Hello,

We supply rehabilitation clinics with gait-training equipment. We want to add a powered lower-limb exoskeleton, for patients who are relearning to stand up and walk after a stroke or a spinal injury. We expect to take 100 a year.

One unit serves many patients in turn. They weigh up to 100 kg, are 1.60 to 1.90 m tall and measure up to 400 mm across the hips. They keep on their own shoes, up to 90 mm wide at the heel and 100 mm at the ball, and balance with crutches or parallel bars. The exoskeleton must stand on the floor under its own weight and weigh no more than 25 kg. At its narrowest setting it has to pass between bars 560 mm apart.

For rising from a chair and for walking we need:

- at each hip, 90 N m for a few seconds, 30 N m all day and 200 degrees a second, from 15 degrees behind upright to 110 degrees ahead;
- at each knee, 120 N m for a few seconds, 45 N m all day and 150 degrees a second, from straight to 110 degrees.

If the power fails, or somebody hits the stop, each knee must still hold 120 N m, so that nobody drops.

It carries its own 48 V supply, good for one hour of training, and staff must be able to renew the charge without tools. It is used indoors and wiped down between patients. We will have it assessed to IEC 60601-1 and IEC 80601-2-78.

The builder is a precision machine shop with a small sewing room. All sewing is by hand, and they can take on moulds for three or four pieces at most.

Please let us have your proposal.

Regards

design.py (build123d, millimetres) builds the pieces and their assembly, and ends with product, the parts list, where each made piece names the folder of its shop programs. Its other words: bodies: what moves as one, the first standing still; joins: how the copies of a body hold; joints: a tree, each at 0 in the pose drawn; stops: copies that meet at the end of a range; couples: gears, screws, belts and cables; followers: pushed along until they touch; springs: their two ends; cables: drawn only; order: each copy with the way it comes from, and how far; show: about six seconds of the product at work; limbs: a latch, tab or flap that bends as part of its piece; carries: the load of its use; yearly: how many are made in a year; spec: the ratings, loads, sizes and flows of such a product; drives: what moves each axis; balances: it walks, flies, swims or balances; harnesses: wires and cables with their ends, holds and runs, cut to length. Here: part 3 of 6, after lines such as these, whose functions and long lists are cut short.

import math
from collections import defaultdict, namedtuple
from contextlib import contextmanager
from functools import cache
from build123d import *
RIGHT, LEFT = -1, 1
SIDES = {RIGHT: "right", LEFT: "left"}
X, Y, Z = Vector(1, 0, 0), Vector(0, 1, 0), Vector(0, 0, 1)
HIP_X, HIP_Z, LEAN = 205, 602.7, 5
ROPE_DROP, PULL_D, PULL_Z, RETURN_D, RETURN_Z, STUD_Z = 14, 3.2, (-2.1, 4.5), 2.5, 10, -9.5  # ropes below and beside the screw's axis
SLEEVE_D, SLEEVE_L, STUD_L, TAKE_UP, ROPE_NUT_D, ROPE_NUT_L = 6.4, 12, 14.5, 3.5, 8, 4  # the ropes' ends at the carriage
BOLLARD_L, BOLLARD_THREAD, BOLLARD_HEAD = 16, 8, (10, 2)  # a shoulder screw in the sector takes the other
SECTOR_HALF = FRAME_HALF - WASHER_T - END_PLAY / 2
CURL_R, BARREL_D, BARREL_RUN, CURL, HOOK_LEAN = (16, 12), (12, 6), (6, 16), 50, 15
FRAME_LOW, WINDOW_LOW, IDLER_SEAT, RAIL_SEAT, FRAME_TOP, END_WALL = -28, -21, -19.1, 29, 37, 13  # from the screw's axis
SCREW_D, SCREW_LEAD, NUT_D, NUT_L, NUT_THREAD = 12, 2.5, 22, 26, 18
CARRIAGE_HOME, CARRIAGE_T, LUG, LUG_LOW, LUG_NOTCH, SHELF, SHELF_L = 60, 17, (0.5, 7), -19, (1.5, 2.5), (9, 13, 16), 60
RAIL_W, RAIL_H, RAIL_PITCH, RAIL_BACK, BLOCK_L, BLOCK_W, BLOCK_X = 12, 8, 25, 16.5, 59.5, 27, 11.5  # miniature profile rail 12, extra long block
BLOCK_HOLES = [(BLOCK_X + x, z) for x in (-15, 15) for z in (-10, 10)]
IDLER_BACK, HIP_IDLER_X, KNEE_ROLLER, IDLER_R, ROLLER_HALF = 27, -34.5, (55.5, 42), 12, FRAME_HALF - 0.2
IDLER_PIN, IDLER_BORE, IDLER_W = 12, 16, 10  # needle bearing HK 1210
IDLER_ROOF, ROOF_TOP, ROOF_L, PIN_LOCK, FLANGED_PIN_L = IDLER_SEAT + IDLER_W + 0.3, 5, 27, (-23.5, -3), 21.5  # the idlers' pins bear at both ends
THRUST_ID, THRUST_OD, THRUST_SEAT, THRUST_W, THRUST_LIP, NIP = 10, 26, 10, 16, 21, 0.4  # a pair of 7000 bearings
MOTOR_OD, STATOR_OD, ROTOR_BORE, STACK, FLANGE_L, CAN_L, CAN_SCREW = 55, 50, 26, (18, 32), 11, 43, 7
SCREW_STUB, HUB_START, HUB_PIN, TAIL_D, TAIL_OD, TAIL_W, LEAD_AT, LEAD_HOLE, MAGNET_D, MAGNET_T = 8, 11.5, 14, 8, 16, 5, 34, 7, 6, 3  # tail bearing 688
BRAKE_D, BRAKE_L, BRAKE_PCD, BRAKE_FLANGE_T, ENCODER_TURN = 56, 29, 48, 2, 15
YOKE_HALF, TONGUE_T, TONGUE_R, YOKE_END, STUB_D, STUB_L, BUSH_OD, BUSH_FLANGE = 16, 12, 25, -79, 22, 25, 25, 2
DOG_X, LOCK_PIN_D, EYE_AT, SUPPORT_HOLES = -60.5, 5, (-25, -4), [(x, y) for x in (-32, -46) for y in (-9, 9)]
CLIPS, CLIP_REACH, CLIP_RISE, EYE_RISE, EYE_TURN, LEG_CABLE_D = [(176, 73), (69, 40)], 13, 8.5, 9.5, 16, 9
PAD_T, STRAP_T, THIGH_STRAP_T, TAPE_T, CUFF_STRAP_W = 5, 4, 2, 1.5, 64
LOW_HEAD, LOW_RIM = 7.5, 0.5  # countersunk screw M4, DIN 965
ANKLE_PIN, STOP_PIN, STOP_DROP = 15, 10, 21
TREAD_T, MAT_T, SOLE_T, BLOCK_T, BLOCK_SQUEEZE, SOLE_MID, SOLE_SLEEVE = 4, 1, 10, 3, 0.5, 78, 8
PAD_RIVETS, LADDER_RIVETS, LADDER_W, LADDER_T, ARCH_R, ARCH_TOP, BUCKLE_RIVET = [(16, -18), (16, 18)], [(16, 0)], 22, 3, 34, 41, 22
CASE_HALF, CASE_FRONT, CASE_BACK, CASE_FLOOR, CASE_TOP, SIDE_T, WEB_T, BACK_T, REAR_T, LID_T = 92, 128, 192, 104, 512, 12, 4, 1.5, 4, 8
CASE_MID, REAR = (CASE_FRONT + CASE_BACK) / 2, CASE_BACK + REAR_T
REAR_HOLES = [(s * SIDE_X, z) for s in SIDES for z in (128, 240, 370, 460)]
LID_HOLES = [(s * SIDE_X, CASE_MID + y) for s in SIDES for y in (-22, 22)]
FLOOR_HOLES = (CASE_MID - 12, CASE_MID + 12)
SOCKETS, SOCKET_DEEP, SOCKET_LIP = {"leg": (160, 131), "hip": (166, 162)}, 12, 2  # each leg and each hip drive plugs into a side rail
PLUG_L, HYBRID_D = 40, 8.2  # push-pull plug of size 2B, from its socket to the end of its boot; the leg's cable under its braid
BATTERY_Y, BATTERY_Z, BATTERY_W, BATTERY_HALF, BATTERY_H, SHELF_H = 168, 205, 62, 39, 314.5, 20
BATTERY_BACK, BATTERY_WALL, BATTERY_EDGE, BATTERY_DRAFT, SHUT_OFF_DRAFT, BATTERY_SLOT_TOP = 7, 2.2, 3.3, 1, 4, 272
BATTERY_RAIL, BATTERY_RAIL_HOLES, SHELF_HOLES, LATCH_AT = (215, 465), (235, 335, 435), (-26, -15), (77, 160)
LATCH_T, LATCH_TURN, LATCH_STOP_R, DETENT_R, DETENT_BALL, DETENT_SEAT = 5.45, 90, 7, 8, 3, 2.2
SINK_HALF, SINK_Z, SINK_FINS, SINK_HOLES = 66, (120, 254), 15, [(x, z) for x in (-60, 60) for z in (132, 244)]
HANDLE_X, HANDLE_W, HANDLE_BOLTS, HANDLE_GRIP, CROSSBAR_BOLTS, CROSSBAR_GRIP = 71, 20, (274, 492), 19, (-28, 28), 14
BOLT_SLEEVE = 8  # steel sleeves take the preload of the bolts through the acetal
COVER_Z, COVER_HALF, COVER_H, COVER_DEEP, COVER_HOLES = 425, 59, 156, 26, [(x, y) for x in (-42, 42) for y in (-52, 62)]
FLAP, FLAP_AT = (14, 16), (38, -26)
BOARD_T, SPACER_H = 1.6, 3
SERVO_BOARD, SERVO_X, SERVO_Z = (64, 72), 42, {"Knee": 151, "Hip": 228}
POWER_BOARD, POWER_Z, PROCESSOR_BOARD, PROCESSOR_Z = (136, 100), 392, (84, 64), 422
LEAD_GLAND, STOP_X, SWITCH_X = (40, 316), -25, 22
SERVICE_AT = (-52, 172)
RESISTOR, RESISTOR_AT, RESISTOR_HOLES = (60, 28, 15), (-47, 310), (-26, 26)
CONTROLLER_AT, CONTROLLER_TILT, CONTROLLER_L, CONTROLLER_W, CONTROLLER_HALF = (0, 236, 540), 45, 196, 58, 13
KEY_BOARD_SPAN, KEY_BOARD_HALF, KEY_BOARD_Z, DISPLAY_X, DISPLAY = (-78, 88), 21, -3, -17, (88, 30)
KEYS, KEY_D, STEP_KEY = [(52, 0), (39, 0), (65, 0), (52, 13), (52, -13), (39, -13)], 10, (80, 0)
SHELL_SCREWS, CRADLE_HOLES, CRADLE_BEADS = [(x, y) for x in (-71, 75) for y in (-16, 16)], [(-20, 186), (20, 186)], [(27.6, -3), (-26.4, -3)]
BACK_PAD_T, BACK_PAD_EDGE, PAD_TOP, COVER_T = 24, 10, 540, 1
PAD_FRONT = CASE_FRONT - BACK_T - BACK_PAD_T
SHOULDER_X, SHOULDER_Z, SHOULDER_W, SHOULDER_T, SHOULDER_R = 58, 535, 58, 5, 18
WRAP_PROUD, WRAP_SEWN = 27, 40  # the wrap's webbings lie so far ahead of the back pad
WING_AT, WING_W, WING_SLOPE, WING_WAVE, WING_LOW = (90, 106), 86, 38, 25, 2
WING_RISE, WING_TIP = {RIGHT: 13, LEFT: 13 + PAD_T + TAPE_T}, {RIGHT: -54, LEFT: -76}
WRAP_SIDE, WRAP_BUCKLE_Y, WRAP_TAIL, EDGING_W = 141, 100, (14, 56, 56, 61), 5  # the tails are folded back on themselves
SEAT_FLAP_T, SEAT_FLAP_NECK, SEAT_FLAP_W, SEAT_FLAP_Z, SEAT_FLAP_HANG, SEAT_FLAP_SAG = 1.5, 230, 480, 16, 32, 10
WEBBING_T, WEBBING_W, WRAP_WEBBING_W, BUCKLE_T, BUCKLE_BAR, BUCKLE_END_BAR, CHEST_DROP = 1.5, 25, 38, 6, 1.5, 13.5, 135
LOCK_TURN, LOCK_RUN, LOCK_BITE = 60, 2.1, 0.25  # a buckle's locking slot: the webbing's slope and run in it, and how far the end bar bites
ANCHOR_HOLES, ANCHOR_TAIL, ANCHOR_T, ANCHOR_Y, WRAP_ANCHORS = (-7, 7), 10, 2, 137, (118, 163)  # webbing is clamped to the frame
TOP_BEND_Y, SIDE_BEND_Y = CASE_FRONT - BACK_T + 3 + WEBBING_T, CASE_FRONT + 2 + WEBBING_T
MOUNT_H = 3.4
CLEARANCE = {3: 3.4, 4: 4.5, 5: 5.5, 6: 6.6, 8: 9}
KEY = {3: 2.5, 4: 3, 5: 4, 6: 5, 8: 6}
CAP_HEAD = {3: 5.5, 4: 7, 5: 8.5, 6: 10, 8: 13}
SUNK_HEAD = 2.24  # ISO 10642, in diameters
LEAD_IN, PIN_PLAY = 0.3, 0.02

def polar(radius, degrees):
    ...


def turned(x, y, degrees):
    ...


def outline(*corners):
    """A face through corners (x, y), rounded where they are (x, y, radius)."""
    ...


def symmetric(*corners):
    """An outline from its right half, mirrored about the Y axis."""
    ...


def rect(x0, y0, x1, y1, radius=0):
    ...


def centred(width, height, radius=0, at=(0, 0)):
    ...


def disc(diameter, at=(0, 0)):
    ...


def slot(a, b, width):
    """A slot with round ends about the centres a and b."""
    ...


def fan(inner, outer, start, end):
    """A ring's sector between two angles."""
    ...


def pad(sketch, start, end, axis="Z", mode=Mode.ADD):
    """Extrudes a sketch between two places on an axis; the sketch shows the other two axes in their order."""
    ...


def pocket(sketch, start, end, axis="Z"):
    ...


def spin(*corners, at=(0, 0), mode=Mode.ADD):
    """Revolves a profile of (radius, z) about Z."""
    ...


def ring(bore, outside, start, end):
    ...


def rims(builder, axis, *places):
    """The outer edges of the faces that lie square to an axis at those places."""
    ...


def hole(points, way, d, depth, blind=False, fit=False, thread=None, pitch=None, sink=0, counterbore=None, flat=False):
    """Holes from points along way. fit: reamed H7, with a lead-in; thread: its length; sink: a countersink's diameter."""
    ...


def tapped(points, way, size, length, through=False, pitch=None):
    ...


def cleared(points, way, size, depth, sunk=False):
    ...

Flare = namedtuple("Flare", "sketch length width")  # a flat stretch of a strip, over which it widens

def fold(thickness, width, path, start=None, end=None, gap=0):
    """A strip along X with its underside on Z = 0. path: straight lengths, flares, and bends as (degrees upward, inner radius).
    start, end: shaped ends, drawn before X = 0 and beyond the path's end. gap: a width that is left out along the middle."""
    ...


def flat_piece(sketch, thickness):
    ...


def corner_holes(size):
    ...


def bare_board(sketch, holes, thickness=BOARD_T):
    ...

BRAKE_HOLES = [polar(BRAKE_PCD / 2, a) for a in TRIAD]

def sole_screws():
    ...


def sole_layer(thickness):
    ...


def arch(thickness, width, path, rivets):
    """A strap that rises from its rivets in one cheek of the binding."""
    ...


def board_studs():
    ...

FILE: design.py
def make_rear_plate():
    with BuildPart() as plate:
        pad(rect(-CASE_HALF, CASE_FLOOR, CASE_HALF, CASE_TOP + LID_T, 3), 0, REAR_T)
        pocket(centred(62, COVER_H - 18, 8, (0, COVER_Z + 2)), 0, REAR_T)  # windows under the cover and the heat sink
        for side in SIDES:
            pocket(centred(40, 44, 6, (side * SERVO_X, 186)), 0, REAR_T)
        cleared([(*p, REAR_T) for p in REAR_HOLES], -Z, 4, REAR_T)
        bolts = [(side * HANDLE_X, z) for side in SIDES for z in HANDLE_BOLTS] + [(x, HANDLE_BOLTS[0]) for x in CROSSBAR_BOLTS]
        cleared([(*p, REAR_T) for p in bolts], -Z, 6, REAR_T)
        studs = board_studs() + [(x, COVER_Z + y) for x, y in COVER_HOLES] + [(RESISTOR_AT[0] + x, RESISTOR_AT[1]) for x in RESISTOR_HOLES]
        tapped([(*p, REAR_T) for p in studs], -Z, 3, REAR_T, through=True)
        tapped([(*p, REAR_T) for p in SINK_HOLES], -Z, 4, REAR_T, through=True)
        tapped([(*LEAD_GLAND, REAR_T)], -Z, 12, REAR_T, through=True, pitch=1.5)
    return plate.part


def make_top_plate():
    with BuildPart() as plate:
        pad(rect(-CASE_HALF, CASE_FRONT, CASE_HALF, CASE_BACK), 0, LID_T)
        pocket(rect(STOP_X - 13, CASE_FRONT + 14, 64, CASE_BACK - 13, 7), 0, LID_T - 2)
        pocket(centred(19.2, 13, 1.3, (SWITCH_X, CASE_MID - 4)), 0, LID_T)  # rocker switch 21 x 15
        hole([(STOP_X, CASE_MID - 4, LID_T)], -Z, 16.25, 2)  # stop button 16
        tapped([(*SERVICE_AT, LID_T)], -Z, 16, LID_T, through=True, pitch=1)
        cleared([(*p, LID_T) for p in LID_HOLES], -Z, 4, LID_T, sunk=True)
        tapped([(side * LATCH_AT[0], LATCH_AT[1], LID_T) for side in SIDES] + [(*p, LID_T) for p in CRADLE_HOLES], -Z, 4, LID_T, through=True)
        for side in SIDES:
            x, y = polar(LATCH_STOP_R, LATCH_TURN / 2)
            hole([(side * (LATCH_AT[0] + x), LATCH_AT[1] + y, LID_T)], -Z, 3, LID_T, fit=True)
            tapped([(side * (LATCH_AT[0] - DETENT_R), LATCH_AT[1], LID_T)], -Z, 5, LID_T, through=True)
            tapped([(side * SHOULDER_X + k, ANCHOR_Y, LID_T) for k in ANCHOR_HOLES], -Z, 4, LID_T, through=True)
    return plate.part


def make_floor_plate():
    with BuildPart() as plate:
        half = CASE_HALF - SIDE_T
        pad(rect(-half, CASE_FRONT, half, CASE_BACK), 0, LID_T)
        pocket(rect(15 - half, CASE_FRONT + 5, half - 15, CASE_BACK - 5, 7), 2, LID_T)
        for k in range(-4, 5):  # vents
            pocket(slot((12 * k, CASE_MID - 16), (12 * k, CASE_MID + 16), 3.5), 0, 2)
        for side in SIDES:
            tapped([(side * half, y, LID_T / 2) for y in FLOOR_HOLES], X * -side, 4, 10)
    return plate.part


def sink_section():
    fins = [p for k in range(SINK_FINS) for x in [7.4 * (k - (SINK_FINS - 1) / 2)] for p in ((x - 1.2, 4), (x - 0.8, 16), (x + 0.8, 16), (x + 1.2, 4))]
    return [(SINK_HALF, 0), (-SINK_HALF, 0), (-SINK_HALF, 4), *fins, (SINK_HALF, 4)]


def make_heat_sink():
    with BuildPart() as sink:
        pad(outline(*sink_section()), *SINK_Z)
        cleared([(x, 0, z) for x, z in SINK_HOLES], Y, 4, 4)
    return sink.part


def make_handle():
    """X stands off the rear plate, Y is up."""
    with BuildPart() as handle:
        low, high = HANDLE_BOLTS
        pad(outline((0, low - 12), (30, low - 12, 22), (56, low + 50, 60), (56, high + 12, 32), (0, high + 12), (0, high - 12), (34, high - 12, 12), (34, low + 54, 40), (16, low + 12, 10), (0, low + 12)), -HANDLE_W / 2, HANDLE_W / 2)
        fillet([e for e in rims(handle, Axis.Z, -HANDLE_W / 2, HANDLE_W / 2) if e.center().X > 0.1], 6)
        tapped([(0, high, 0)], X, 6, 14)
        hole([(38, low, 0)], -X, BOLT_SLEEVE + 0.2, 38, counterbore=(11, 38 - HANDLE_GRIP))
    return handle.part


def make_crossbar():
    """Y stands off the rear plate, Z is up."""
    with BuildPart() as bar:
        half = HANDLE_X - HANDLE_W / 2 - 0.2
        pad(symmetric((half, 0), (half, 28), (44, 28, 30), (24, 22, 40)), -11, 11)
        fillet([e for e in rims(bar, Axis.Z, -11, 11) if e.center().Y > 20], 6)
        hole([(x, 25, 0) for x in CROSSBAR_BOLTS], -Y, BOLT_SLEEVE + 0.2, 25, counterbore=(11, 25 - CROSSBAR_GRIP))
    return bar.part


def make_rear_cover():
    def dome(wall):
        def level(inset, z):
            w, h = COVER_HALF - inset, COVER_H / 2 - inset
            return Pos(0, 0, z) * symmetric((w, -h, 34 - inset), (w, h, 16 - inset)).outer_wire()

        body = Solid.make_loft([level(wall, 0), level(wall + 7, COVER_DEEP - wall)], ruled=True)
        return body.fillet(6 - wall, body.faces().sort_by(Axis.Z)[-1].edges())

    with BuildPart() as cover:
        add(dome(0))
        pad(disc(46, (0, 14)), COVER_DEEP - 1, COVER_DEEP + 1)  # the badge's boss
        pad(slot((-24, -36), (24, -36), 9), COVER_DEEP - 1, COVER_DEEP + 0.8)
        add(dome(2.2), mode=Mode.SUBTRACT)
        for p in COVER_HOLES:
            pad(disc(11, p), 0, COVER_DEEP - 1.5)
        hole([(*p, COVER_DEEP) for p in COVER_HOLES], -Z, CLEARANCE[3], COVER_DEEP, counterbore=(7, COVER_DEEP - 16.5))
        pocket(centred(*FLAP, 2, FLAP_AT), COVER_DEEP - 3, COVER_DEEP)  # the way to the processor's programming pads
        pocket(disc(6, (FLAP_AT[0] - FLAP[0] / 2, FLAP_AT[1])), COVER_DEEP - 1, COVER_DEEP)
    return cover.part


def make_port_flap():
    return flat_piece(centred(FLAP[0] + 0.2, FLAP[1] + 0.2, 2.1), 2)  # 0.2 tight in the rear cover


def make_servo_board():
    return bare_board(centred(*SERVO_BOARD, 2), corner_holes(SERVO_BOARD))


def make_power_board():
    return bare_board(centred(*POWER_BOARD, 2), corner_holes(POWER_BOARD))


def make_processor_board():
    return bare_board(centred(*PROCESSOR_BOARD, 2), corner_holes(PROCESSOR_BOARD))


# ---------------------------------------------------------------- batteries: X outward from the side rail, Z up from the shelf

BATTERY_RAIL_SECTION = [(0, -5), (3.6, -5), (3.6, -10), (6.6, -10), (6.6, 10), (3.6, 10), (3.6, 5), (0, 5)]
DOCK_X = 30

def drafted(sketch, depth, draft=BATTERY_DRAFT):
    """A side view, drawn out from the battery's parting plane."""
    return Solid.extrude_taper(Plane.XZ * sketch, -Y * depth, draft)


def battery_body(wall):
    back, out, top, half = BATTERY_BACK + wall, BATTERY_W - wall, BATTERY_H - wall, BATTERY_HALF - wall
    with BuildPart(mode=Mode.PRIVATE) as body:
        add(drafted(outline((back, wall, 4.5 - wall), (out - 14 + 0.4 * wall, wall, 5 - wall), (out, 30 + 0.2 * wall, 8 - wall), (out, top, 4.5 - wall), (back, top, 4.5 - wall)), half))
        bevel = 11 - 0.6 * wall
        pocket(outline((out + 2, bevel + 2 - half), (out + 2, -half - 2), (out - bevel - 2, -half - 2)), 0, BATTERY_H)
        fillet(body.faces().filter_by(lambda face: face.normal_at().Y < -0.5).edges(), BATTERY_EDGE - wall)
    return body.part


def battery_windows():
    """The rail's slot, whose flared mouth leads the rail in, and the dock's opening."""
    flared = outline((1, 4), (6.9, 4), (6.9, BATTERY_SLOT_TOP), (3.2, BATTERY_SLOT_TOP), (3.2, 15))
    return [drafted(rect(-1, 4, 4, BATTERY_SLOT_TOP), 5.3) + drafted(flared, 10.3), drafted(centred(14.5, 8, 0, (DOCK_X, 1)), 8.5, SHUT_OFF_DRAFT)]


def battery_envelope():
    """The front half's outside, with the spine that runs on the rail. Across the windows, where steel shuts on steel, it leans further."""
    leans = [drafted(rect(0, low, BATTERY_W, BATTERY_H), 13, SHUT_OFF_DRAFT) for low in (5.5, -0.5)]
    spine = drafted(rect(0.4, 0, BATTERY_BACK + 1, BATTERY_SLOT_TOP + BATTERY_WALL), 12.5) & leans[0]
    return battery_body(0) + spine + [window & lean for window, lean in zip(battery_windows(), leans)]


def make_battery_front():
    with BuildPart() as shell:
        add(battery_envelope())
        add([battery_body(BATTERY_WALL), *battery_windows()], mode=Mode.SUBTRACT)
    return shell.part


def make_battery_back():
    with BuildPart() as shell:
        add(make_battery_front())
        mirror(about=Plane.XZ, mode=Mode.REPLACE)
    return shell.part


def make_battery_rail():
    with BuildPart() as rail:
        pad(outline(*BATTERY_RAIL_SECTION), *BATTERY_RAIL)
        for side in SIDES:  # its pointed top finds the battery's slot from 5 aside
            pocket(outline((side * 3, BATTERY_RAIL[1]), (side * 10, BATTERY_RAIL[1]), (side * 10, BATTERY_RAIL[1] - 16)), 0, 6.6, "X")
        hole([(6.6, 0, z) for z in BATTERY_RAIL_HOLES], -X, CLEARANCE[4], 6.6, sink=4 * SUNK_HEAD + 1.2)  # the heads lie 0.6 below the sliding face
    return rail.part


def make_battery_shelf():
    with BuildPart() as shelf:
        pad(outline((0, 0), (47, 0), (41, -SHELF_H, 5), (0, -SHELF_H)), -33, 23, "Y")
        pocket(rect(0, -9.3, DOCK_X + 8.4, 9.3), -SHELF_H + 4, -3.7)  # the dock floats in it, and so finds the battery's socket
        pocket(rect(0, -8.3, DOCK_X + 6.4, 8.3), -4, 0)
        hole([(0, y, -SHELF_H / 2) for y in SHELF_HOLES], X, 2.3, 12)
    return shelf.part


def make_left_battery_shelf():
    return make_battery_shelf()


def make_right_battery_shelf():
    with BuildPart() as shelf:
        add(make_battery_shelf())
        mirror(about=Plane.XZ, mode=Mode.REPLACE)
    return shelf.part


def make_battery_latch():
    with BuildPart() as latch:
        pad(outline(polar(11, 80), polar(11, -80), (24.3, -7.4), (24.3, 7.4)), 0, LATCH_T)
        for end in (disc(22), disc(15, (23, 0))):
            pad(end, 0, LATCH_T)
        pad(slot((13, 0), (27, 0), 4), 5, 13)
        pocket(fan(LATCH_STOP_R - 1.6, LATCH_STOP_R + 1.6, 0.8 - LATCH_TURN / 2, LATCH_TURN / 2 - 0.8), 0, LATCH_T)  # round the stop pin
        for side in SIDES:
            pocket(disc(3.2, polar(LATCH_STOP_R, side * (LATCH_TURN / 2 - 0.8))), 0, LATCH_T)
        hole([(0, 0, 0)], Z, 5.3, LATCH_T)
        hole([(*polar(-DETENT_R, k * LATCH_TURN), 0) for k in (-1, 0, 1)], Z, DETENT_SEAT, LATCH_T)  # the ball holds it shut, and open on either side, against 8 N at the tip
    return latch.part


# ---------------------------------------------------------------- hand controller: Z out of its face

def controller_body(wall):
    with BuildPart(mode=Mode.PRIVATE) as body:
        x, y = CONTROLLER_L / 2 - wall, CONTROLLER_W / 2 - wall
        pad(outline((x, -y - 2, 26 - wall), (x, y + 1, 26 - wall), (0, y - 3, 900), (-x, y + 1, 22 - wall), (-x, -y - 2, 22 - wall), (0, 5 - y, 600)), wall - CONTROLLER_HALF, CONTROLLER_HALF - wall)
        fillet(rims(body, Axis.Z, wall - CONTROLLER_HALF, CONTROLLER_HALF - wall), 7 - wall)
    return body.part


def controller_half(keep):
    add(controller_body(0))
    pad(disc(14), -CONTROLLER_L / 2 - 10, -CONTROLLER_L / 2 + 4, "X")  # the lead's neck
    add(controller_body(2), mode=Mode.SUBTRACT)
    pocket(disc(5), -CONTROLLER_L / 2 - 10, -CONTROLLER_L / 2 + 6, "X")
    split(bisect_by=Plane.XY, keep=keep)


def key_faces():
    """In the order of KEYS: a hexagon, two half rounds, two arrowheads and a round key."""
    enter, half_round = outline(*[(*polar(5.9, a), 1) for a in range(30, 390, 60)]), outline((-3.9, -4.8, 1.5), (5, -4.8, 4.7), (5, 4.8, 4.7), (-3.9, 4.8, 1.5))
    arrow = symmetric((0, -2.6, 2), (4.4, -4.6, 1), (4.4, 2, 1), (0, 6, 1))
    shapes = [enter, Rot(0, 0, 180) * half_round, half_round, arrow, Rot(0, 0, 180) * arrow, disc(KEY_D - 1)]
    return [Pos(*p) * shape for p, shape in zip(KEYS, shapes)]


def make_controller_face():
    with BuildPart() as face:
        controller_half(Keep.TOP)
        for p in SHELL_SCREWS:
            pad(disc(7, p), KEY_BOARD_Z + BOARD_T, CONTROLLER_HALF - 1.5)
        for p in KEYS:  # guides that hold the key mat down
            pad(disc(KEY_D + 4, p), KEY_BOARD_Z + BOARD_T + 6.6, CONTROLLER_HALF - 1.5)
        pad(Pos(*STEP_KEY) * Face(Wire([Edge.make_ellipse(9, 15)])), CONTROLLER_HALF - 1, CONTROLLER_HALF + 1)
        pocket(centred(*DISPLAY, 3, (DISPLAY_X, 0)), 8, 20)
        dish = [Pos(*STEP_KEY, CONTROLLER_HALF + z) * Wire([Edge.make_ellipse(a, b)]) for a, b, z in ((5.8, 7, -0.8), (7.8, 13.6, 1))]
        add(Solid.make_loft(dish), mode=Mode.SUBTRACT)
        pocket(disc(KEY_D + 0.8, STEP_KEY), 0, 20)
        for key in key_faces():
            pocket(Face(key.outer_wire().offset_2d(0.4)), 0, 20)
        hole([(*p, KEY_BOARD_Z + BOARD_T) for p in SHELL_SCREWS], Z, 2.3, 10)
    return face.part


def make_controller_back():
    with BuildPart() as back:
        controller_half(Keep.BOTTOM)
        for p in SHELL_SCREWS:
            pad(disc(9.5, p), 1.5 - CONTROLLER_HALF, KEY_BOARD_Z)
        for p in CRADLE_BEADS:
            pocket(disc(3.3, p), -9, 9, "X")
        hole([(*p, -CONTROLLER_HALF) for p in SHELL_SCREWS], Z, 3.2, CONTROLLER_HALF, counterbore=(6.2, 6))
    return back.part


def make_key_board():
    return bare_board(rect(KEY_BOARD_SPAN[0], -KEY_BOARD_HALF, KEY_BOARD_SPAN[1], KEY_BOARD_HALF, 6), SHELL_SCREWS)


def make_key_mat():
    with BuildPart() as mat:  # each key stands on a skirt, with a plunger over its switch
        pad(outline((32, -20, 2), (59, -20, 2), (59, -7, 2), (72, -7, 2), (72, 7, 2), (59, 7, 2), (59, 20, 2), (32, 20, 2)), 0, 1)
        for p, key in zip(KEYS, key_faces()):
            spin((0, 0), (6.2, 0), (6, 6.5), (0, 6.5), at=p)
            stem = Solid.extrude_taper(Pos(0, 0, 6.5) * key, Z * 10.5, 1)
            add(stem.fillet(0.7, stem.faces().sort_by(Axis.Z)[-1].edges()))
            spin((0, 0), (5.2, 0), (4.8, 5.1), (2.2, 5.1), (1.8, 2.6), (0, 2.6), at=p, mode=Mode.SUBTRACT)
    return mat.part


def make_cradle():
    """In the controller's coordinates: a sprung clip on a foot."""
    def from_case(y, z):
        return turned(CONTROLLER_AT[1] - y, z - CONTROLLER_AT[2], -CONTROLLER_TILT)

    with BuildPart() as cradle:
        top, floor = CASE_TOP + LID_T, -CONTROLLER_HALF
        pad(outline(from_case(180, top), from_case(REAR + 8, top), (-8, floor - 2), (8, floor - 2), (*from_case(REAR + 2, top + 4), 4), from_case(180, top + 4)), -28, 28, "X")
        pad(rect(-27.5, floor - 3, 28.6, -1, 0.7), -8, 8, "X")
        pad(rect(-18, floor - 3, 18, floor), -45, 45, "X")
        pocket(rect(-25.9, floor, 27, CONTROLLER_HALF, 1), -50, 50, "X")
        for p in CRADLE_BEADS:
            pad(disc(3, p), -8, 8, "X")
        down = Vector(0, *from_case(0, 0)) - Vector(0, *from_case(0, 1))
        cleared([(x, *from_case(y, top + 4)) for x, y in CRADLE_HOLES], down, 4, 4)
    return cradle.part


# ---------------------------------------------------------------- harness textiles

CUSHIONS = {  # the right half of the outline, the thickness, and the places on the back pad, each with its lean
    "Shoulder": ([(0, -90, 16), (56, -30, 14), (44, 72, 22)], 18, [(0, 395, 0)]),
    "Spine": ([(50, -107, 16), (56, 138, 7), (0, 78, 17)], 18, [(0, 225, 0)]),
    "Bolster": ([(36, -82, 16), (36, 30, 120), (12, 86, 14)], 28, [(side * 97, 352, side * 2) for side in SIDES]),
    "Lumbar": ([(30, -56, 14), (38, 16, 20), (0, 56, 16)], 22, [(side * 96, 212, 0) for side in SIDES]),
    "Sacral": ([(62, -48, 22), (78, 48, 20)], 22, [(0, 66, 0)]),
}
CUSHION_SKIRT, CROWN = 4, [(1, 0), (0.95, 0.3), (0.85, 0.58), (0.72, 0.78), (0.56, 0.92), (0.38, 1)]  # each section's share of the outline, and of the height above the skirt


def shrunk(sketch, margin):
    return Face(sketch.outer_wire().offset_2d(-margin)) if margin else sketch


def back_pad(inset=0):
    with BuildPart(mode=Mode.PRIVATE) as body:
        pad(shrunk(symmetric((128, -6, 30), (132, 150, 200), (152, 260, 200), (142, 390, 120), (90, 470, 80), (90, PAD_TOP, 24)), inset), 0, BACK_PAD_T - inset)
        fillet(rims(body, Axis.Z, BACK_PAD_T - inset), BACK_PAD_EDGE + COVER_T - inset)
    return body.part


def cushion(name, inset=0):
    """A crowned pillow on a low skirt."""
    corners, thickness, _ = CUSHIONS[name]
    with BuildPart(mode=Mode.PRIVATE) as body:
        base, rise = shrunk(symmetric(*corners), inset), thickness - inset - CUSHION_SKIRT
        pad(base, 0, CUSHION_SKIRT)
        add(Solid.make_loft([Pos(0, 0, CUSHION_SKIRT + up * rise) * base.outer_wire().scale(share, about=(0, 0, 0)) for share, up in CROWN]))
    return body.part


def cover_of(outside, foam):
    with BuildPart() as cover:
        add(outside)
        add(foam, mode=Mode.SUBTRACT)
    return cover.part


def make_back_foam():
    return back_pad(COVER_T)


def make_back_cover():
    return cover_of(back_pad(), make_back_foam())


def make_shoulder_foam():
    return cushion("Shoulder", COVER_T)


def make_shoulder_cover():
    return cover_of(cushion("Shoulder"), make_shoulder_foam())


def make_spine_foam():
    return cushion("Spine", COVER_T)


def make_spine_cover():
    return cover_of(cushion("Spine"), make_spine_foam())


def make_bolster_foam():
    return cushion("Bolster", COVER_T)


def make_bolster_cover():
    return cover_of(cushion("Bolster"), make_bolster_foam())


def make_lumbar_foam():
    return cushion("Lumbar", COVER_T)


def make_lumbar_cover():
    return cover_of(cushion("Lumbar"), make_lumbar_foam())


def make_sacral_foam():
    return cushion("Sacral", COVER_T)


def make_sacral_cover():
    return cover_of(cushion("Sacral"), make_sacral_foam())


STRAP_KNEE, STRAP_SWEEP, STRAP_TAIL = 215, 45, 135  # the shoulder strap hangs straight, then sweeps outward
STRAP_PROUD, TOP_BUCKLE, SIDE_BUCKLE, SIDE_LEAN = 2 * (SHOULDER_R + SHOULDER_T), 46, 14, 8
RAIL_START, RAIL_TAIL, CORD_W, CORD_T, KEEPER_W, KEEPER_SLOPE = 80, STRAP_TAIL - 44, 8, 4, 16, 60
KEEPER_BENDS = Vector(0, 3 * WEBBING_T) + Vector(polar(3 * WEBBING_T, KEEPER_SLOPE - 90))  # run and rise of a flank's two bends
KEEPER_FLANK = (CORD_T - KEEPER_BENDS.Y) / polar(1, KEEPER_SLOPE)[1]
SIDE_SEWN, SIDE_SLOPE, SIDE_BEND, SIDE_REACH = 30, 34, 10, 88  # the side webbing, from the wrap up to the shoulder strap's tail
WING_FACE = WRAP_PROUD + WEBBING_T + PAD_T


def strap_band(side, half, start, tail, tip):
    """The hanging part of a shoulder strap, or of the rail along its middle: X down, Y outward times side."""
    def edge(offset, k):
        end = Vector(STRAP_KNEE, 0) + Vector(turned(tail, offset * k, STRAP_SWEEP))
        return [(start, side * offset), (STRAP_KNEE - offset * math.tan(math.radians(STRAP_SWEEP / 2)), side * offset, 170 - offset), (end.X, side * end.Y, tip)]

    taper = 0.7 if half > 10 else 1
    return outline(*edge(half, taper), *reversed(edge(-half, taper)))


def make_shoulder_strap(side):
    with BuildPart() as strap:
        fold(SHOULDER_T, SHOULDER_W, [50, (180, SHOULDER_R)], end=strap_band(-side, SHOULDER_W / 2, 0, STRAP_TAIL, 14))
    return strap.part


def make_left_shoulder_strap():
    return make_shoulder_strap(LEFT)


def make_right_shoulder_strap():
    return make_shoulder_strap(RIGHT)


def make_strap_rail():
    return flat_piece(strap_band(1, CORD_W / 2, RAIL_START, RAIL_TAIL, 3), CORD_T)  # the cord on which the chest strap slides


def make_rail_keeper():
    """A patch of webbing that is sewn over each end of the cord."""
    with BuildPart() as keeper:
        up = [(KEEPER_SLOPE, WEBBING_T), KEEPER_FLANK, (-KEEPER_SLOPE, WEBBING_T)]
        fold(WEBBING_T, KEEPER_W, [*up, CORD_W, *reversed(up), 6], start=rect(-6, -KEEPER_W / 2, 0, KEEPER_W / 2))
    return keeper.part


def make_strap_binding():
    """The tape along both edges of a shoulder strap and the band across it, as one piece"""
    band, top = strap_band(1, SHOULDER_W / 2, 0, STRAP_TAIL, 14), RAIL_START - 2
    middle = shrunk(band, EDGING_W) + rect(-1, EDGING_W - SHOULDER_W / 2, top, SHOULDER_W / 2 - EDGING_W) - rect(top - 12, -SHOULDER_W, top, SHOULDER_W)
    tail = Pos(STRAP_KNEE, 0) * Rot(0, 0, STRAP_SWEEP) * rect(RAIL_TAIL, -SHOULDER_W, STRAP_TAIL + 1, SHOULDER_W)
    return flat_piece(band - middle - tail, COVER_T)


def make_chest_strap():
    return flat_piece(rect(12, -7.5, SHOULDER_X + 4, 7.5, 2), WEBBING_T)  # one half, from the buckle to a slider


def make_webbing_clamp():
    with BuildPart() as bar:
        pad(centred(10, WRAP_WEBBING_W - 2, 3), 0, ANCHOR_T)
        cleared([(0, y, 0) for y in ANCHOR_HOLES], Z, 4, ANCHOR_T)
    return bar.part


def anchored_end(width, clamp_at):
    """A webbing's end, with two sealed holes that far behind its first bend."""
    return rect(-clamp_at - ANCHOR_TAIL, -width / 2, 0, width / 2) - [disc(4.2, (-clamp_at, y)) for y in ANCHOR_HOLES]


ROUND_THE_BAR = (180, (BUCKLE_T - WEBBING_T) / 2)
# Through a ladder buckle: up the far slot, over the middle bar, down the locking slot, and out under the end bar, against which the loaded strand presses the tail
THROUGH_THE_LOCK = [(180 + LOCK_TURN, ROUND_THE_BAR[1]), LOCK_RUN, (-LOCK_TURN, WEBBING_T)]


def make_top_webbing():
    """From the top plate over the pad and the shoulder strap's crest to the strap's upper buckle."""
    with BuildPart() as webbing:
        pad_back, edge, crest = CASE_FRONT - BACK_T, 6, SHOULDER_R + SHOULDER_T
        ahead, up = pad_back - edge - PAD_FRONT + crest, SHOULDER_Z - PAD_TOP
        climb = math.degrees(math.atan2(up, ahead) + math.asin((crest - edge) / math.hypot(ahead, up)))
        fold(WEBBING_T, WEBBING_W, [(90, 3), PAD_TOP - CASE_TOP - LID_T - 3 - WEBBING_T, (climb - 90, edge), math.sqrt(ahead ** 2 + up ** 2 - (crest - edge) ** 2), (-90 - climb, crest),
                                    TOP_BUCKLE - BUCKLE_BAR, *THROUGH_THE_LOCK, 40], start=anchored_end(WEBBING_W, ANCHOR_Y - TOP_BEND_Y))
    return webbing.part


def make_side_webbing():
    """From its bar tack, through the wing and the upper wrap webbing, to the shoulder strap's lower buckle."""
    with BuildPart() as webbing:
        (c, s), bends = polar(1, SIDE_SLOPE), 2 * SIDE_BEND + WEBBING_T
        slope = (STRAP_PROUD - WING_FACE - bends * (1 - c)) / s
        level = SIDE_REACH - SIDE_SEWN - bends * s - slope * c - SIDE_BUCKLE - BUCKLE_BAR
        fold(WEBBING_T, WEBBING_W, [SIDE_SEWN, (SIDE_SLOPE, SIDE_BEND), slope, (-SIDE_SLOPE, SIDE_BEND), level, *THROUGH_THE_LOCK, 45])
    return webbing.part


def make_wrap_anchor():
    """From a side rail round the pad's soft edge, which folds forward when the wrap is worn, and round the end bar of a buckle."""
    with BuildPart() as webbing:
        path = [(90, 2), WRAP_SIDE - CASE_HALF - 5 - WEBBING_T, (-90, 3), CASE_FRONT - 3 - WRAP_BUCKLE_Y - BUCKLE_END_BAR, ROUND_THE_BAR, 14]
        fold(WEBBING_T, WRAP_WEBBING_W, path, start=anchored_end(WRAP_WEBBING_W, ANCHOR_Y - SIDE_BEND_Y))
    return webbing.part


def make_wrap_webbing():
    """From its seam behind a wing of the wrap through a buckle, and forward again as the tail that is pulled."""
    with BuildPart() as webbing:
        side, (out, back, again, last) = WRAP_BUCKLE_Y - BUCKLE_BAR - PAD_FRONT + WRAP_PROUD - 4, WRAP_TAIL
        fold(WEBBING_T, WRAP_WEBBING_W, [WRAP_SEWN, (-90, 4), side, *THROUGH_THE_LOCK, out, (-180, 2.3), back, (183, WEBBING_T), again, (-182, WEBBING_T), last])
    return webbing.part


def make_wrap_hook_tape():
    return flat_piece(symmetric((20, WING_LOW + 9, 8), (47, WING_LOW + 27, 8), (47, WING_LOW + 72, 18)), TAPE_T)


def wing(side, thickness, lift=0, edging=0):
    """A wing of the wrap, or only its edging, lifted off its back. X slopes down toward the middle; a horn stands up at the root, and the tip lies forward of it."""
    turn = math.degrees(math.acos(1 - WING_RISE[side] / (2 * WING_WAVE + PAD_T)))
    half, run = WING_W / 2, polar(2 * WING_WAVE + PAD_T, turn)[1]

    def at(x, z, radius):
        return *turned(WING_AT[0] - x, z - WING_AT[1], WING_SLOPE), radius

    corners = [(-28, half, 50), at(116, 214, 9), at(134, 214, 9), at(148, 196, 20), (-40, -half, 14), (114, -half, 70), at(WING_TIP[side], WING_LOW, 24), at(WING_TIP[side], WING_LOW + 80, 24), (94, half, 70)]
    flat = outline(*[(x, -side * y, radius) for x, y, radius in corners])
    if edging:
        x, y, _ = at(WING_TIP[side], WING_LOW + 40, 0)
        flat -= [shrunk(flat, edging), Pos(x, -side * y) * Rot(0, 0, -side * WING_SLOPE) * centred(4 * edging, 0.6)]  # the tape's ends meet at the tip
    fold(thickness, WING_W, [(turn, WING_WAVE + PAD_T - lift - thickness), 0.02, (-turn, WING_WAVE + lift)], start=flat & rect(-200, -200, 0, 200),
         end=Pos(-run, 0) * (flat & rect(run, -200, 300, 200)), gap=WING_W - 2 * edging if edging else 0)


def make_trunk_wrap(side):
    with BuildPart() as wrap:  # loop-faced
        wing(side, PAD_T)
    return wrap.part


def make_wrap_binding(side):
    """The tape that is sewn round a wing's edge."""
    with BuildPart() as tape:
        wing(side, COVER_T, PAD_T, EDGING_W)
    return tape.part


def make_left_trunk_wrap():
    return make_trunk_wrap(LEFT)


def make_right_trunk_wrap():
    return make_trunk_wrap(RIGHT)


def make_left_wrap_binding():
    return make_wrap_binding(LEFT)


def make_right_wrap_binding():
    return make_wrap_binding(RIGHT)


def make_seat_flap():
    with BuildPart() as flap:
        neck, half = SEAT_FLAP_NECK / 2, SEAT_FLAP_W / 2
        spread = Flare(Rot(0, 0, -90) * symmetric((neck, 0), (neck, 22, 20), (half, 48, 50), (half, 92)), 92, SEAT_FLAP_W)
        path = [SEAT_FLAP_HANG, (90 - LEAN - SEAT_FLAP_SAG, 40), spread, (SEAT_FLAP_SAG, 240), 126, (38, 25), 4, (-68, 25)]
        fold(SEAT_FLAP_T, SEAT_FLAP_NECK, path, end=outline((0, -half), (14, -half, 13), (14, half, 13), (0, half)))
    return flap.part


# ---------------------------------------------------------------- bought parts

def hexagon(across):
    return outline(*[polar(across / math.sqrt(3), 60 * k) for k in range(6)])


def make_fastener(name):
    """A standard screw by its name, such as "Cap screw M4x12"."""
    kind, size = name.split(" screw ")
    d, length = (float(v) for v in size.lstrip("M").split("x"))
    r = d / 2
    with BuildPart() as screw:
        tip = [(0, -length), (0.3, -length), (r, 0.8 * d - length)] if kind == "Tapping" else [(0, -length), (0.8 * r, -length), (r, 0.2 * r - length)]
        head = {"Cap": [(r, 0), (CAP_HEAD.get(d, 0) / 2, 0), (CAP_HEAD.get(d, 0) / 2, d), (0, d)],
                "Button": [(r, 0), (0.95 * d, 0), (0.95 * d, 0.1 * d), (0.75 * d, 0.38 * d), (0.42 * d, 0.55 * d), (0, 0.55 * d)],
                "Sunk": [(r, r - SUNK_HEAD * r), (SUNK_HEAD * r, 0), (0, 0)],
                "Set": [(r, 0), (0, 0)],
                "Tapping": [(r, 0), (2.75, 0), (2.75, 1.4), (1.8, 2.4), (0, 2.4)]}[kind]
        spin(*tip, *head)
        pocket(hexagon(KEY[d] if kind == "Cap" else d / 2 if kind == "Set" else 0.62 * d), head[-1][1], head[-1][1] - 0.4 * d)
    return screw.part


def make_dowel(d, length):
    with BuildPart() as dowel:
        spin((0, 0), (d / 2 - 0.3, 0), (d / 2, 0.8), (d / 2, length - 0.8), (d / 2 - 0.3, length), (0, length))
    return dowel.part


def make_rivet(grip):
    with BuildPart() as rivet:
        spin((0, 2.4), (2.6, 2.4, 3.6), (3.5, 0), (2, 0), (2, -grip), (3.5, -grip), (2.6, -grip - 2.4, 3.6), (0, -grip - 2.4))
    return rivet.part


def make_nut(d, across, height):
    with BuildPart() as nut:
        pad(hexagon(across), 0, height)
        pocket(disc(d), 0, height)
    return nut.part


def make_shoulder_screw():
    with BuildPart() as screw:
        spin((0, -8), (2, -8), (2, -2), (1.5, -2), (1.5, 0), (2.5, 0), (2.5, 6), (4.5, 6), (4.5, 10), (0, 10))
        pocket(hexagon(2.5), 8, 10)
    return screw.part


def make_flanged_bush():
    with BuildPart() as bush:
        bore = ANKLE_PIN / 2 + 0.02
        spin((bore, -8), (bore + 1, -8), (bore + 1, 0), (11.5, 0), (11.5, 1), (bore, 1))
    return bush.part


def make_cuff_screw():
    with BuildPart() as screw:
        spin((0, -10), (1.6, -10), (2, -9.6), (2, 2 - LOW_HEAD / 2 - LOW_RIM), (LOW_HEAD / 2, -LOW_RIM), (LOW_HEAD / 2, 0), (0, 0))
        pocket(hexagon(3), -1.5, 0)
    return screw.part


KNOB_LOCK_D = 5  # thread, major diameter
KNOB_LOCK_L = 6  # length with the tip
KNOB_LOCK_PITCH = 0.8  # thread pitch, coarse
KNOB_LOCK_KEY = 2.5  # hexagon socket, across flats
KNOB_LOCK_SOCKET = 2  # socket depth
KNOB_LOCK_TIP = 2.4  # tip diameter
KNOB_LOCK_OUT = 1.2  # how far the tip stands out
KNOB_LOCK_IN = 1.1  # how deep the tip sits in the screw


def make_knob_lock_screw():
    up = (Align.CENTER, Align.CENTER, Align.MIN)
    with BuildPart() as screw:
        with Locations((0, 0, KNOB_LOCK_OUT)):
            Cylinder(KNOB_LOCK_D / 2, KNOB_LOCK_L - KNOB_LOCK_OUT, align=up)
        chamfer(screw.edges().filter_by(GeomType.CIRCLE), 0.6 * KNOB_LOCK_PITCH)
        with Locations((0, 0, KNOB_LOCK_OUT)):
            Cylinder(KNOB_LOCK_TIP / 2, KNOB_LOCK_IN, align=up, mode=Mode.SUBTRACT)
        with BuildSketch(Plane.XY.offset(KNOB_LOCK_L)):
            RegularPolygon(KNOB_LOCK_KEY / 2, 6, major_radius=False)
        extrude(amount=-KNOB_LOCK_SOCKET, mode=Mode.SUBTRACT)
    return screw.part


def make_knob_lock_tip():
    with BuildPart() as tip:
        Cylinder(KNOB_LOCK_TIP / 2, KNOB_LOCK_OUT + KNOB_LOCK_IN, align=(Align.CENTER, Align.CENTER, Align.MIN))
        chamfer(tip.edges().sort_by(Axis.Z)[0], 0.08 * KNOB_LOCK_TIP)
    return tip.part


def make_sole_screw():
    with BuildPart() as screw:
        add(make_fastener("Button screw M6x20"))
        spin((3, 0), (6.8, 0), (6.8, 1.2, 0.6), (3, 1.2))
    return screw.part


def make_ball_screw(drive):
    with BuildPart() as screw:
        end, r, stub = -THRUST_SEAT - drive.thread, SCREW_D / 2, SCREW_STUB / 2 - 0.012
        spin((0, end), (r - 0.6, end), (r, end + 0.6), (r, -THRUST_SEAT), (THRUST_ID / 2, -THRUST_SEAT), (THRUST_ID / 2, HUB_START), (stub, HUB_START), (stub, 26.5), (stub - 0.5, 27), (0, 27))
        hole([(0, stub, HUB_PIN)], -Y, 2.5, SCREW_STUB)
    return screw.part


def make_ball_nut():
    with BuildPart() as nut:
        bore = SCREW_D / 2
        spin((bore, 1 - NUT_L), (8.5, 1 - NUT_L), (8.5, -NUT_L), (NUT_D / 2, -NUT_L), (NUT_D / 2, 0), (NUT_THREAD / 2, 0), (NUT_THREAD / 2, 10), (bore, 10))
    return nut.part


def make_rail(drive):
    """X as in the drive; the rail's underside lies on Y = 0 and it hangs below."""
    with BuildPart() as rail:
        end = drive.end - RAIL_BACK
        pad(rect(-RAIL_H, -RAIL_W / 2, 0, RAIL_W / 2), end - drive.rail, end, "X")
        for side in SIDES:
            pocket(centred(2, 2, 0, (-5.5, side * RAIL_W / 2)), end - drive.rail, end, "X")  # ball tracks
        hole([(drive.end - IDLER_BACK - RAIL_PITCH * k, -RAIL_H, 0) for k in range(7)], Y, 3.5, RAIL_H, counterbore=(6, 4.5))
    return rail.part


def make_rail_block():
    with BuildPart() as block:
        ends = BLOCK_X - BLOCK_L / 2, BLOCK_X + BLOCK_L / 2
        pad(rect(SHELF[2], -BLOCK_W / 2, RAIL_SEAT - 3, BLOCK_W / 2), *ends, "X")
        pocket(rect(RAIL_SEAT - RAIL_H - 0.05, -RAIL_W / 2 - 0.05, RAIL_SEAT, RAIL_W / 2 + 0.05), *ends, "X")
        for side in SIDES:
            pad(centred(1.9, 1.9, 0, (RAIL_SEAT - 5.5, side * RAIL_W / 2)), *ends, "X")
        hole([(x, SHELF[2], z) for x, z in BLOCK_HOLES], Y, 3, 3.5)
    return block.part


def make_stator():
    with BuildPart() as stator:
        ring(35, STATOR_OD, *STACK)
        with Locations((0, 0, sum(STACK) / 2)), PolarLocations(17.5, 18):
            Box(2.4, 1.2, STACK[1] - STACK[0], mode=Mode.SUBTRACT)  # slot mouths
    return stator.part


def make_windings():
    with BuildPart() as windings:
        for z, way in zip(STACK, (-1, 1)):
            spin((18.8, z), (23.4, z), (23.4, z + 4 * way, 1), (18.8, z + 4 * way, 1))
    return windings.part


def make_rotor():
    with BuildPart() as rotor:
        ring(ROTOR_BORE, 33.8, STACK[0] - 2, STACK[1] + 2)
    return rotor.part


def make_brake_body():
    with BuildPart() as body:
        ring(15, BRAKE_D, 5.05, BRAKE_L)  # armature and coil
        for p in BRAKE_HOLES:
            pad(disc(5.5, p), 0, 5.05)
        hole([(*p, 0) for p in BRAKE_HOLES], Z, 3.2, BRAKE_L)
    return body.part


def make_brake_disc():
    with BuildPart() as rotor:
        spin((TAIL_D / 2, 0.05), (20.2, 0.05), (20.2, 5), (7, 5), (7, 10), (TAIL_D / 2, 10))
        pocket(rect(-1, 0, 1, TAIL_D / 2 + 1), 0, 10)
    return rotor.part


def make_return_bollard():
    with BuildPart() as screw:
        r, (head, height), tip = BARREL_D[1] / 2 - 0.01, BOLLARD_HEAD, -BOLLARD_L - BOLLARD_THREAD
        spin((0, tip), (2, tip), (2.5, tip + 0.5), (2.5, -BOLLARD_L), (r, -BOLLARD_L), (r, 0), (head / 2, 0), (head / 2, height), (0, height))
        pocket(hexagon(3), 0, height)
    return screw.part


def make_flanged_pin():
    with BuildPart() as pin:
        r = (IDLER_PIN - PIN_PLAY) / 2
        spin((0, -1.5), (8, -1.5), (8, 0), (r, 0), (r, FLANGED_PIN_L - 0.3), (r - 0.3, FLANGED_PIN_L), (0, FLANGED_PIN_L))
    return pin.part


def make_tapped_pin():
    with BuildPart() as pin:
        add(make_dowel(IDLER_PIN - PIN_PLAY, 24))
        hole([(0, 0, 0)], Z, 5, 10, blind=True)
    return pin.part


def make_rope_sleeve():
    with BuildPart() as sleeve:
        spin((PULL_D / 2, 0), (SLEEVE_D / 2, 0), (SLEEVE_D / 2, SLEEVE_L - 2), (SLEEVE_D / 2 - 0.8, SLEEVE_L), (PULL_D / 2, SLEEVE_L))
    return sleeve.part


def make_rope_barrel():
    with BuildPart() as barrel:  # it rocks on its crown, and so shares the pull between the two ropes
        r, half = BARREL_D[0] / 2, SECTOR_HALF - 1.5
        spin((0, -half), (r - 0.8, -half), (r, 0, 40), (r - 0.8, half), (0, half))
    return barrel.part


def make_lock_pin():
    with BuildPart() as pin:
        r, tip = LOCK_PIN_D / 2 - 0.02, -2 * YOKE_HALF - 5.5
        spin((0, tip), (r - 0.6, tip), (r, tip + 1), (r, 0), (4, 0), (4, 4), (6, 5), (6, 8, 1), (2.5, 8), (2.5, 10, 0.8), (0, 10))
    return pin.part


def make_stance_pin():
    """A second lock pin, parked, with its balls out."""
    with BuildPart() as pin:
        add(make_lock_pin())
        with Locations(*[(side * (LOCK_PIN_D / 2 - 0.6), 0, -2 * YOKE_HALF - 0.85) for side in SIDES]):
            Sphere(1)
    return pin.part


def make_cable_eye():
    with BuildPart() as eye:
        spin((0, -6), (2, -6), (2, 0), (4, 0), (4, 2), (2, 3.4), (0, 3.4))
        with Locations(Location((0, 0, EYE_RISE), (0, 90, 0))):
            Torus(LEG_CABLE_D / 2 + 1.5, 1.5)
    return eye.part


def make_sensor_mat():
    with BuildPart() as mat:
        add(sole_layer(MAT_T))
        hole([(*p, 0) for p in sole_screws()], Z, 6, MAT_T)
    return mat.part


def make_grommet():
    with BuildPart() as grommet:
        spin((2.8, -SOLE_T), (4, -SOLE_T), (4, 0), (5.5, 0), (5.5, 1.5, 0.8), (2.8, 1.5, 0.8))
    return grommet.part


def make_lead_grommet():
    with BuildPart() as grommet:
        spin((3, -2.4), (LEAD_HOLE / 2, -2.4), (LEAD_HOLE / 2, 0), (4.3, 0), (4.3, 0.6), (3, 0.6, 0.5))
    return grommet.part


def make_tie_mount():
    with BuildPart() as mount:
        pad(centred(12.5, 12.5, 1.5), 0, 1)
        pad(centred(9, 5), 1, MOUNT_H)
        pocket(centred(4, 5), 1, MOUNT_H - 1)
    return mount.part


def make_gland(thread, cable):
    with BuildPart() as gland:
        pad(hexagon(thread + 3), 0, 3.5)
        spin((0, -6), (thread / 2, -6), (thread / 2, 5), (thread / 2 + 1.5, 5), (thread / 2 + 1.5, 18, 3), (0, 18))
        pocket(disc(cable + 2), -6, 8)
        pocket(disc(cable), 8, 18)
    return gland.part


def make_cell_pack():
    with BuildPart() as pack:  # 26 cells 18650 in holders, with the socket below and the protection board above
        for k in range(13):
            for x in (20.5, 39.3):
                pad(disc(18.4, (x, 33 + 18.8 * k)), -32.5, 32.5, "Y")
        for side in SIDES:
            pad(rect(11, 22, 49.5, 270, 2), side * 28, side * (BATTERY_HALF - BATTERY_WALL), "Y")
        pad(rect(14, -30, 44, 30), 3, 22.5)
        pad(rect(12, -30, 48, 30), 269.5, 280)
        pocket(centred(12.2, 16.2, 0, (DOCK_X, 0)), 3, 12.2)
    return pack.part


def make_battery_dock():
    with BuildPart() as dock:
        pad(rect(0, -9, DOCK_X + 8, 9), 4 - SHELF_H, -4)
        pad(centred(12, 16, 0, (DOCK_X, 0)), -4, 12)
        chamfer(rims(dock, Axis.Z, 12), 1)
    return dock.part


def make_detent_body():
    with BuildPart() as body:
        bore = DETENT_BALL / 2 + 0.03
        spin((0, -12.2), (2.5, -12.2), (2.5, -0.2), (bore, -0.2), (bore, -4), (0, -4))
    return body.part


def make_detent_ball():
    with BuildPart() as ball:
        Sphere(DETENT_BALL / 2)
    return ball.part

def make_panel_socket():
    with BuildPart() as shell:
        spin((0, -SOCKET_DEEP), (8, -SOCKET_DEEP), (8, 0), (9.5, 0), (9.5, SOCKET_LIP, 0.8), (6.1, SOCKET_LIP), (6.1, SOCKET_LIP - 10), (4, SOCKET_LIP - 10), (4, 1), (0, 1))
    return shell.part


def push_pull_plug(cable):
    """Nose, sleeve with two grip grooves, collet nut and boot."""
    with BuildPart() as plug:
        grips = [p for z in (8, 14) for p in ((7.5, z), (7, z + 0.5), (7, z + 1.5), (7.5, z + 2))]
        spin((0, -1), (4.05, -1), (4.05, -10), (6.05, -10), (6.05, 0), (7.5, 0), *grips, (7.5, 22), (6.5, 23), (6.5, 29), (7.2, 29), (cable / 2 + 1, PLUG_L), (0, PLUG_L))
    return plug.part


def make_leg_plug():
    return push_pull_plug(LEG_CABLE_D)


def make_hip_plug():
    return push_pull_plug(8)


def make_braking_resistor():
    with BuildPart() as resistor:
        length, width, height = RESISTOR
        pad(centred(length, width, 2) - [disc(3.4, (x, 0)) for x in RESISTOR_HOLES], 0, 2)
        pad(symmetric((width / 2, 0), (width / 2, height, 3)), 8 - length / 2, length / 2 - 8, "X")
    return resistor.part


def make_stop_button():
    with BuildPart() as button:
        spin((0, -28), (7, -28), (7, -10), (8, -10), (8, 0), (10, 0), (10, 5), (6, 5), (6, 13), (15, 15), (15, 27, 6), (0, 27))
    return button.part


def make_rocker_switch():
    with BuildPart() as switch:
        pad(centred(19, 12.8, 1.3), -14, 0)
        pad(centred(21, 15, 1), 0, 2)
        pad(outline((-8, 2), (8, 2), (8, 5), (0, 3), (-8, 2.6)), -5, 5, "Y")
        for side in SIDES:
            pad(outline((side * 9.5, -2.05), (side * 10.1, -2.05), (side * 9.5, -7)), -3, 3, "Y")  # snap arms
    return switch.part


def make_display():
    with BuildPart() as display:
        pad(centred(DISPLAY[0] + 6, DISPLAY[1] + 5), 6, 12.3)
        pad(centred(DISPLAY[0] - 1, DISPLAY[1] - 1, 3), 12.3, 13.4)
        pad(centred(25.4, 2.5, 0, (0, 15)), 0, 6)  # pin header
    return display.part


def make_bend_guard():
    with BuildPart() as guard:
        ribs = [p for k in range(6) for z, r in [(4 + 4.5 * k, 6 - 0.25 * k)] for p in ((3.4, z), (3.4, z + 2), (r, z + 2), (r, z + 4.5))]
        spin((2.2, 0), (7, 0), (7, 4), *ribs, (2.2, 31))
    return guard.part


def make_step_button():
    with BuildPart() as button:
        pad(centred(12, 12), 0, 4)
        spin((0, 4), (KEY_D / 2, 4), (KEY_D / 2, 17.5, 1.5), (0, 17.5))
    return button.part


def ladder_lock(width, looped=False):
    """The webbing comes in, and its tail goes out, under the end bar at +X; at the other end the buckle is sewn on, or hangs in a loop."""
    with BuildPart() as buckle:
        half, bar, bite = (width + 1) / 2, ROUND_THE_BAR[1], 2 * WEBBING_T - LOCK_BITE
        nose = BUCKLE_BAR + polar(bar + 2 * WEBBING_T, LOCK_TURN)[1] + polar(LOCK_RUN, LOCK_TURN)[0] - WEBBING_T
        pad(centred(38, width + 6, 5), 0, BUCKLE_T)
        pocket(centred(5, 2 * half, 0.4, (2.5 - BUCKLE_END_BAR, 0)), 0, BUCKLE_T)
        pocket(outline((BUCKLE_BAR - 5, 0), (20, 0), (20, bite + 1.5), (nose + 5, bite), (nose, bite, WEBBING_T), (nose, BUCKLE_T), (BUCKLE_BAR - 5, BUCKLE_T)), -half, half, "Y")
        pad(disc(2 * bar, (BUCKLE_BAR, WEBBING_T + bar - 0.02)), -half, half, "Y")  # the middle bar
        if looped:
            pocket(rect(-19, -half, -BUCKLE_END_BAR + 1, half), 0, WEBBING_T)
    return buckle.part


def make_ladder_buckle():
    return ladder_lock(WEBBING_W)


def make_wrap_buckle():
    return ladder_lock(WRAP_WEBBING_W, looped=True)


def make_chest_buckle():
    with BuildPart() as buckle:
        pad(centred(46, 22, 6), 0, BUCKLE_T)
        for side in SIDES:
            pocket(slot((-6, side * 8), (2, side * 8), 1.6), 0, BUCKLE_T)  # the two arms that are pinched
            pocket(centred(3, 16, 1, (side * 18, 0)), 0, BUCKLE_T)
    return buckle.part


def make_chest_slider():
    with BuildPart() as slider:
        pad(centred(20, 15, 3), 0, BUCKLE_T)
        pocket(centred(20, 7.6), 0, 4)  # it pinches its cord
    return slider.part


def make_d_ring():
    with BuildPart() as loop:
        pad(outline((-16, 0, 3), (-16, -24, 15.9), (16, -24, 15.9), (16, 0, 3)) - outline((-13, -3, 1), (-13, -21, 12.9), (13, -21, 12.9), (13, -3, 1)), 0, 3)
    return loop.part


def make_ladder_strap():
    with BuildPart() as strap:
        top, run = ARCH_R + PAD_T + LADDER_T, 60
        add(arch(LADDER_T, LADDER_W, [(90, ARCH_R + PAD_T), run], LADDER_RIVETS))
        for z in range(top, top + run - 3, 3):  # teeth for the buckle's pawl, between two rails
            pocket(outline((top, z), (top, z + 2.6), (top - 1.3, z + 2.6)), 2 - LADDER_W / 2, LADDER_W / 2 - 2, "Y")
    return strap.part


def make_ratchet_buckle():
    with BuildPart() as buckle:
        pad(outline((-14, 0), (14, 0), (16, 8, 3), (30, 18, 1), (28, 21, 1), (4, 15, 8), (-14, 12, 4)), -16, 16, "Y")
        pad(slot((0, -BUCKLE_RIVET), (0, BUCKLE_RIVET), 12) - [disc(4.2, (0, side * BUCKLE_RIVET)) for side in SIDES], 0, 2)
        pocket(rect(-15, -11, 2, 11), 5, 20)
        pocket(centred(40, LADDER_W), 0, LADDER_T)
    return buckle.part


def make_outer_ring(inner_ring, outside, width):
    with BuildPart() as race:  # with the balls and seals, which lie 0.3 below its faces
        bore, land, r = inner_ring / 2 + 0.05, outside / 2 - 2, outside / 2
        spin((bore, 0.3), (land, 0.3), (land, 0), (r, 0), (r, width), (land, width), (land, width - 0.3), (bore, width - 0.3))
    return race.part


# ---------------------------------------------------------------- placing and order of assembly

PLACES, BODIES = defaultdict(list), defaultdict(list, torso=[])
ORDER, JOINS, JOINTS, STOPS, COUPLES, FOLLOWERS, SPRINGS, LIMBS, ROPES, DRIVES, HARNESSES = ([] for _ in range(11))
OPEN_STEPS = [ORDER]
NAMED = {}  # the copies and frames that the wiring refers to


def point(frame, *p):
    return [round(v, 3) for v in (frame * Pos(*p)).position]


def heading(frame, way):
    return [round(v, 6) for v in (frame * Pos(way)).position - frame.position]


def seat(at, up, across=None):
    """A frame at a point, with its Z along up."""
    return Location(Plane(at, x_dir=across, z_dir=up))


def copy(name, body, place):
    PLACES[name].append(place)
    BODIES[body].append(f"{name}-{len(PLACES[name])}")
    return BODIES[body][-1]


def step(names, frame, way, travel=60, **more):
    OPEN_STEPS[-1].append({"put": names, "from": heading(frame, way), "travel": travel, **more} if OPEN_STEPS[-1] else {"put": names})


def put(name, body, place, way=Z, travel=60, **joins):
    """Places a copy, which comes from way in its own frame, and joins it: glue=other, press=other and so on."""
    new = copy(name, body, place)
    step([new], place, way, travel)
    JOINS.extend([new, other, kind] for kind, other in joins.items())
    return new


def screws(name, body, frame, points, up, travel=45):
    """Like fasteners in one step. Every thread in metal that is not a setting gets thread lock."""
    new = [copy(name, body, frame * seat(p, up)) for p in points]
    step(new, frame, up, travel)
    return new


def sideways(names, frame, *moves, **more):
    """A step whose copies come in by several straight moves, listed from their place outward."""
    OPEN_STEPS[-1].append({"put": names, "path": [heading(frame, m) for m in moves], **more})


@contextmanager
def group(name, frame, way, travel):
    """What is put inside is built aside, and then comes in as one: from way over travel, or by two moves."""
    OPEN_STEPS.append([])
    yield
    steps = OPEN_STEPS.pop()
    OPEN_STEPS[-1].append({"group": name, "steps": steps})
    (sideways if isinstance(travel, Vector) else step)(["@" + name], frame, way, travel)


def joint(name, kind, on, moves, frame, axis, limits=None, stops=None, **more):
    JOINTS.append({"name": name, "type": kind, "on": on, "moves": moves, "at": point(frame, 0, 0, 0), "axis": heading(frame, axis), **({"range": list(limits)} if limits else {}), **more})
    if stops:
        STOPS.extend({"joint": name, "at": end, "between": list(stops)} for end in limits)


def foot_raised(side):
    """The hip lifts the foot off the floor before a setting is changed."""
    return {f"{SIDES[side]} hip": 16}


def rolled_seat(centre, axis, outward, radius):
    """The frame of a rolled band that starts at radius along outward and curls right-handed about axis."""
    return seat(Vector(centre) + outward * radius, -outward, axis.cross(outward))


def tie_mount(name, body, owner, frame, at, up, along):
    place = frame * seat(at, up, along)
    NAMED[name] = put("Tie mount", body, place, Z, 20, glue=owner), place


def fit_board(name, body, frame, holes):
    """A board with four spacers stuck under it; frame lies on the wall that carries it."""
    with group(f"{name.lower()} {len(PLACES[name]) + 1}", frame, Z, 60):
        board = put(name, body, frame * Pos(0, 0, SPACER_H))
        spacers = [copy("Spacer", body, frame * Pos(*p)) for p in holes]
        step(spacers, frame, -Z, 20)
        JOINS.extend([spacer, board, "glue"] for spacer in spacers)
    screws("Cap screw M3x8", body, frame, [(*p, SPACER_H + BOARD_T) for p in holes], Z)
    return board


TORSO = Pos(0, 0, HIP_Z) * Rot(-LEAN, 0, 0)
CONTROLLER = TORSO * Pos(*CONTROLLER_AT) * Rot(0, 0, 180) * Rot(CONTROLLER_TILT, 0, 0)
